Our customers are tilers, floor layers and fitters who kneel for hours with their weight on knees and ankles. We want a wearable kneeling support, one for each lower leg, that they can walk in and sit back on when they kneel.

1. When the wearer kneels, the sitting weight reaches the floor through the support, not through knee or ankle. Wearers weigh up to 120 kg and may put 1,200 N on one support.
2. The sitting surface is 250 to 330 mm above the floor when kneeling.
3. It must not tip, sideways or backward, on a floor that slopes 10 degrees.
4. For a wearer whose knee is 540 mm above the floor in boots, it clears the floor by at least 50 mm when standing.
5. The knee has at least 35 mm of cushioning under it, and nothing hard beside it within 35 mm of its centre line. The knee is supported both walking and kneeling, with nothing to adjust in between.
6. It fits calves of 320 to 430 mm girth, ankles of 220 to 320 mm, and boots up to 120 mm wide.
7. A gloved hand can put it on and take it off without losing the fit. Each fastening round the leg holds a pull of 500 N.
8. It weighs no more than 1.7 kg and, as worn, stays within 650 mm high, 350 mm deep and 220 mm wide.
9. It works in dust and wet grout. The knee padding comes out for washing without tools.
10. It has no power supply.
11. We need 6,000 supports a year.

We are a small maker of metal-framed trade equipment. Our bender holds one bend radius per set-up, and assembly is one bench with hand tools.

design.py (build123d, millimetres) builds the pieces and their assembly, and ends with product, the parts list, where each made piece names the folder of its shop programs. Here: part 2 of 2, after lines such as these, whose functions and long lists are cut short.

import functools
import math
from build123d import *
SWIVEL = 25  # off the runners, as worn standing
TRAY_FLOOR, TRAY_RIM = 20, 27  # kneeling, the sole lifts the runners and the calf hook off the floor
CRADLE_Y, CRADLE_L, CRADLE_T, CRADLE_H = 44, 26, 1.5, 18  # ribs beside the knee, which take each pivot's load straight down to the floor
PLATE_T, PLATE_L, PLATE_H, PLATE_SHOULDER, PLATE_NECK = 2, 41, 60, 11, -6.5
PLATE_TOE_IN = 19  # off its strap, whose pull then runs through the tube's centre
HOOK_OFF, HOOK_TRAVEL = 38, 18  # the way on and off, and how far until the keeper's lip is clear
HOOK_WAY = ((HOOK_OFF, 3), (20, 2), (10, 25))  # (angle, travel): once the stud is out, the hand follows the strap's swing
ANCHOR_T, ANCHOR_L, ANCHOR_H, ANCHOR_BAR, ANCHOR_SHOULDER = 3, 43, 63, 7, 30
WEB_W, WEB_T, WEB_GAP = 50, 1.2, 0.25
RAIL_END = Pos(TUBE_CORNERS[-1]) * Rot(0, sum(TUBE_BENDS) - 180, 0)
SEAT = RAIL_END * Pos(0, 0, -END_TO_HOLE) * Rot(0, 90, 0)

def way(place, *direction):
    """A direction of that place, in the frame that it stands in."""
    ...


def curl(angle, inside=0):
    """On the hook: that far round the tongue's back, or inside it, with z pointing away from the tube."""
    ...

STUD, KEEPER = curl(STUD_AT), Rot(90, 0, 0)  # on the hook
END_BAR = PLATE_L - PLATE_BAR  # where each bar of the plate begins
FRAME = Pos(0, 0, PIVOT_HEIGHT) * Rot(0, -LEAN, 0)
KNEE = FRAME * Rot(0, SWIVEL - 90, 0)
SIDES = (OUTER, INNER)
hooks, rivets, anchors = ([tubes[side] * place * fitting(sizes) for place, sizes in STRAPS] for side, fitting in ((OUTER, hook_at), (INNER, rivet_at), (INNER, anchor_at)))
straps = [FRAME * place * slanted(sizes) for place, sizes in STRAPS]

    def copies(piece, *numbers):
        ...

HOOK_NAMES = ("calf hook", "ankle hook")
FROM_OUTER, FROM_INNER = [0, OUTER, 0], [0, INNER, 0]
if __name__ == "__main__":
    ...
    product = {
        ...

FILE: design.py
        "slings": [["Calf strap-1", "frame", "calf hook"], ["Ankle strap-1", "frame", "ankle hook"]],
        "order": [
            {"put": ["Anchor tube-1"]},
            {"put": ["Tube plug-3"], "from": way(FRAME, 0, 0, 1), "travel": 15},
            {"put": ["Tube plug-4"], "from": way(FRAME * RAIL_END, 0, 0, 1), "travel": 15},
            *({"put": put, "from": way(at, 0, 0, 1), "travel": 25} for n, at in enumerate(rivets, 1) for put in ([f"Saddle-{6 + n}"], [f"Anchor plate-{n}"], [f"Rivet-{n}", f"Rivet mandrel-{n}"])),
            {"put": [*copies("Saddle", 4, 5, 6), "Bend saddle-2"], "from": FROM_OUTER, "travel": 15},
            {"group": "seat", "steps": [  # the core is moulded round its inserts, and the cushion foamed round the core
                {"put": ["Seat core-1"]},
                {"put": copies("Insert", 1, 2), "from": FROM_OUTER, "travel": 20},
                {"put": copies("Insert", 3, 4), "from": FROM_INNER, "travel": 20},
                {"put": ["Seat cushion-1"], "from": way(FRAME * SEAT, 0, 0, 1), "travel": 80}]},
            {"put": ["@seat"], "from": FROM_OUTER, "travel": 20},
            {"put": ["Cross bar-1", "Pivot-2"], "from": FROM_OUTER, "travel": 20},
            {"put": copies("Screw", 5, 6, 7, 8), "from": FROM_INNER, "travel": 40},
            {"put": ["Wave washer-2"], "from": FROM_OUTER, "travel": 30},
            {"put": ["Shim-2"], "from": FROM_OUTER, "travel": 30},
            {"put": ["Knee tray-1"], "from": FROM_OUTER, "travel": 30},
            {"put": [*copies("Saddle", 2, 3), "Bend saddle-1"], "from": FROM_OUTER, "travel": 15},
            {"group": "hook side", "steps": [  # each pivot is held in a collet and screwed tight before it enters the tray
                {"put": ["Hook tube-1"]},
                {"put": ["Tube plug-1"], "from": way(FRAME, 0, 0, 1), "travel": 15},
                {"put": ["Tube plug-2"], "from": way(FRAME * RAIL_END, 0, 0, 1), "travel": 15},
                {"put": ["Saddle-1"], "from": FROM_INNER, "travel": 15},
                {"put": ["Pivot-1"], "from": FROM_INNER, "travel": 15},
                {"put": ["Screw-1"], "from": FROM_OUTER, "travel": 40},
                {"put": ["Wave washer-1"], "from": FROM_INNER, "travel": 30},
                {"put": ["Shim-1"], "from": FROM_INNER, "travel": 30}]},
            {"put": ["@hook side"], "from": FROM_OUTER, "travel": 30},
            {"put": copies("Screw", 2, 3, 4), "from": FROM_OUTER, "travel": 40},
            {"put": ["Knee cushion-1"], "from": way(KNEE, 0, 0, 1), "travel": 50},
            *(step for n, at in enumerate(hooks, 1) for step in (
                {"group": f"hook {n}", "steps": [
                    {"put": [f"Strap plate-{n}"]},
                    {"put": [f"Keeper-{n}"], "from": way(at, 0, 1, 0), "travel": 40},
                    {"put": [f"Hook stud-{n}"], "from": way(at * STUD, 0, 0, -1), "travel": 25}]},
                {"put": [f"@hook {n}"], "path": [way(at * curl(angle), 0, 0, travel) for angle, travel in HOOK_WAY]})),
            # Each strap is sewn to its hook at the bench, before the hook goes on, and only its tail is threaded here
            *(step for name, at in zip(("Calf", "Ankle"), straps) for step in (
                {"group": f"{name} webbing", "steps": [{"put": [f"{name} strap-1"]}, {"put": [f"{name} tape-1"], "from": way(at, 0, 0, 1), "travel": WEB_W + 5}]},
                {"put": [f"@{name} webbing"], "in_place": "threaded"})),
        ],
        "show": [
            *({"move": {f"{name}.slide": to for name in HOOK_NAMES}, "seconds": 1} for to in (HOOK_TRAVEL, 0)),  # unhooked, and snapped on
            {"move": {"knee pad swivel": 12}, "seconds": 1},  # the knee pushes forward in a stride
            {"move": {"knee pad swivel": -SWIVEL}, "seconds": 2},  # kneeling: flat with the runners
            {"move": {"knee pad swivel": 0}, "seconds": 1},
        ],
        "stands": False,  # it hangs on the leg; kneeling, it stands on its runners and knee pad
        "carries": [{"on": ["Seat cushion-1"], "newtons": 1200, "way": way(FRAME, 1, 0, 0)}],
        "spec": {
            "grams": 1500,
            "size": [300, None, 580],
            "loads": [
                # The knee's own load goes straight through the pad to the floor; the tray isn't meant to bridge a hole.
                # Through the pivots goes only the share of the seat's load that the tray stands on, 280 N, and the floor meets it under their cradles.
                *({"on": "Knee tray-1", "newtons": 140, "way": way(KNEE, 0, 0, 1), "at": list((KNEE * Pos(0, side * CRADLE_Y, -TRAY_FLOOR)).position)} for side in SIDES),
                *({"on": f"Strap plate-{n}", "newtons": 500, "way": way(at * Rot(0, -PLATE_TOE_IN, 0), 1, 0, 0), "at": list((at * Pos(END_BAR, 0, PLATE_T / 2)).position)} for n, at in enumerate(hooks, 1)),
                *({"on": f"Anchor plate-{n}", "newtons": 500, "way": way(at, 1, 0, 0), "at": list((at * Pos(ANCHOR_L - ANCHOR_BAR, 0, ANCHOR_T / 2)).position)} for n, at in enumerate(anchors, 1)),
            ],
        },
    }
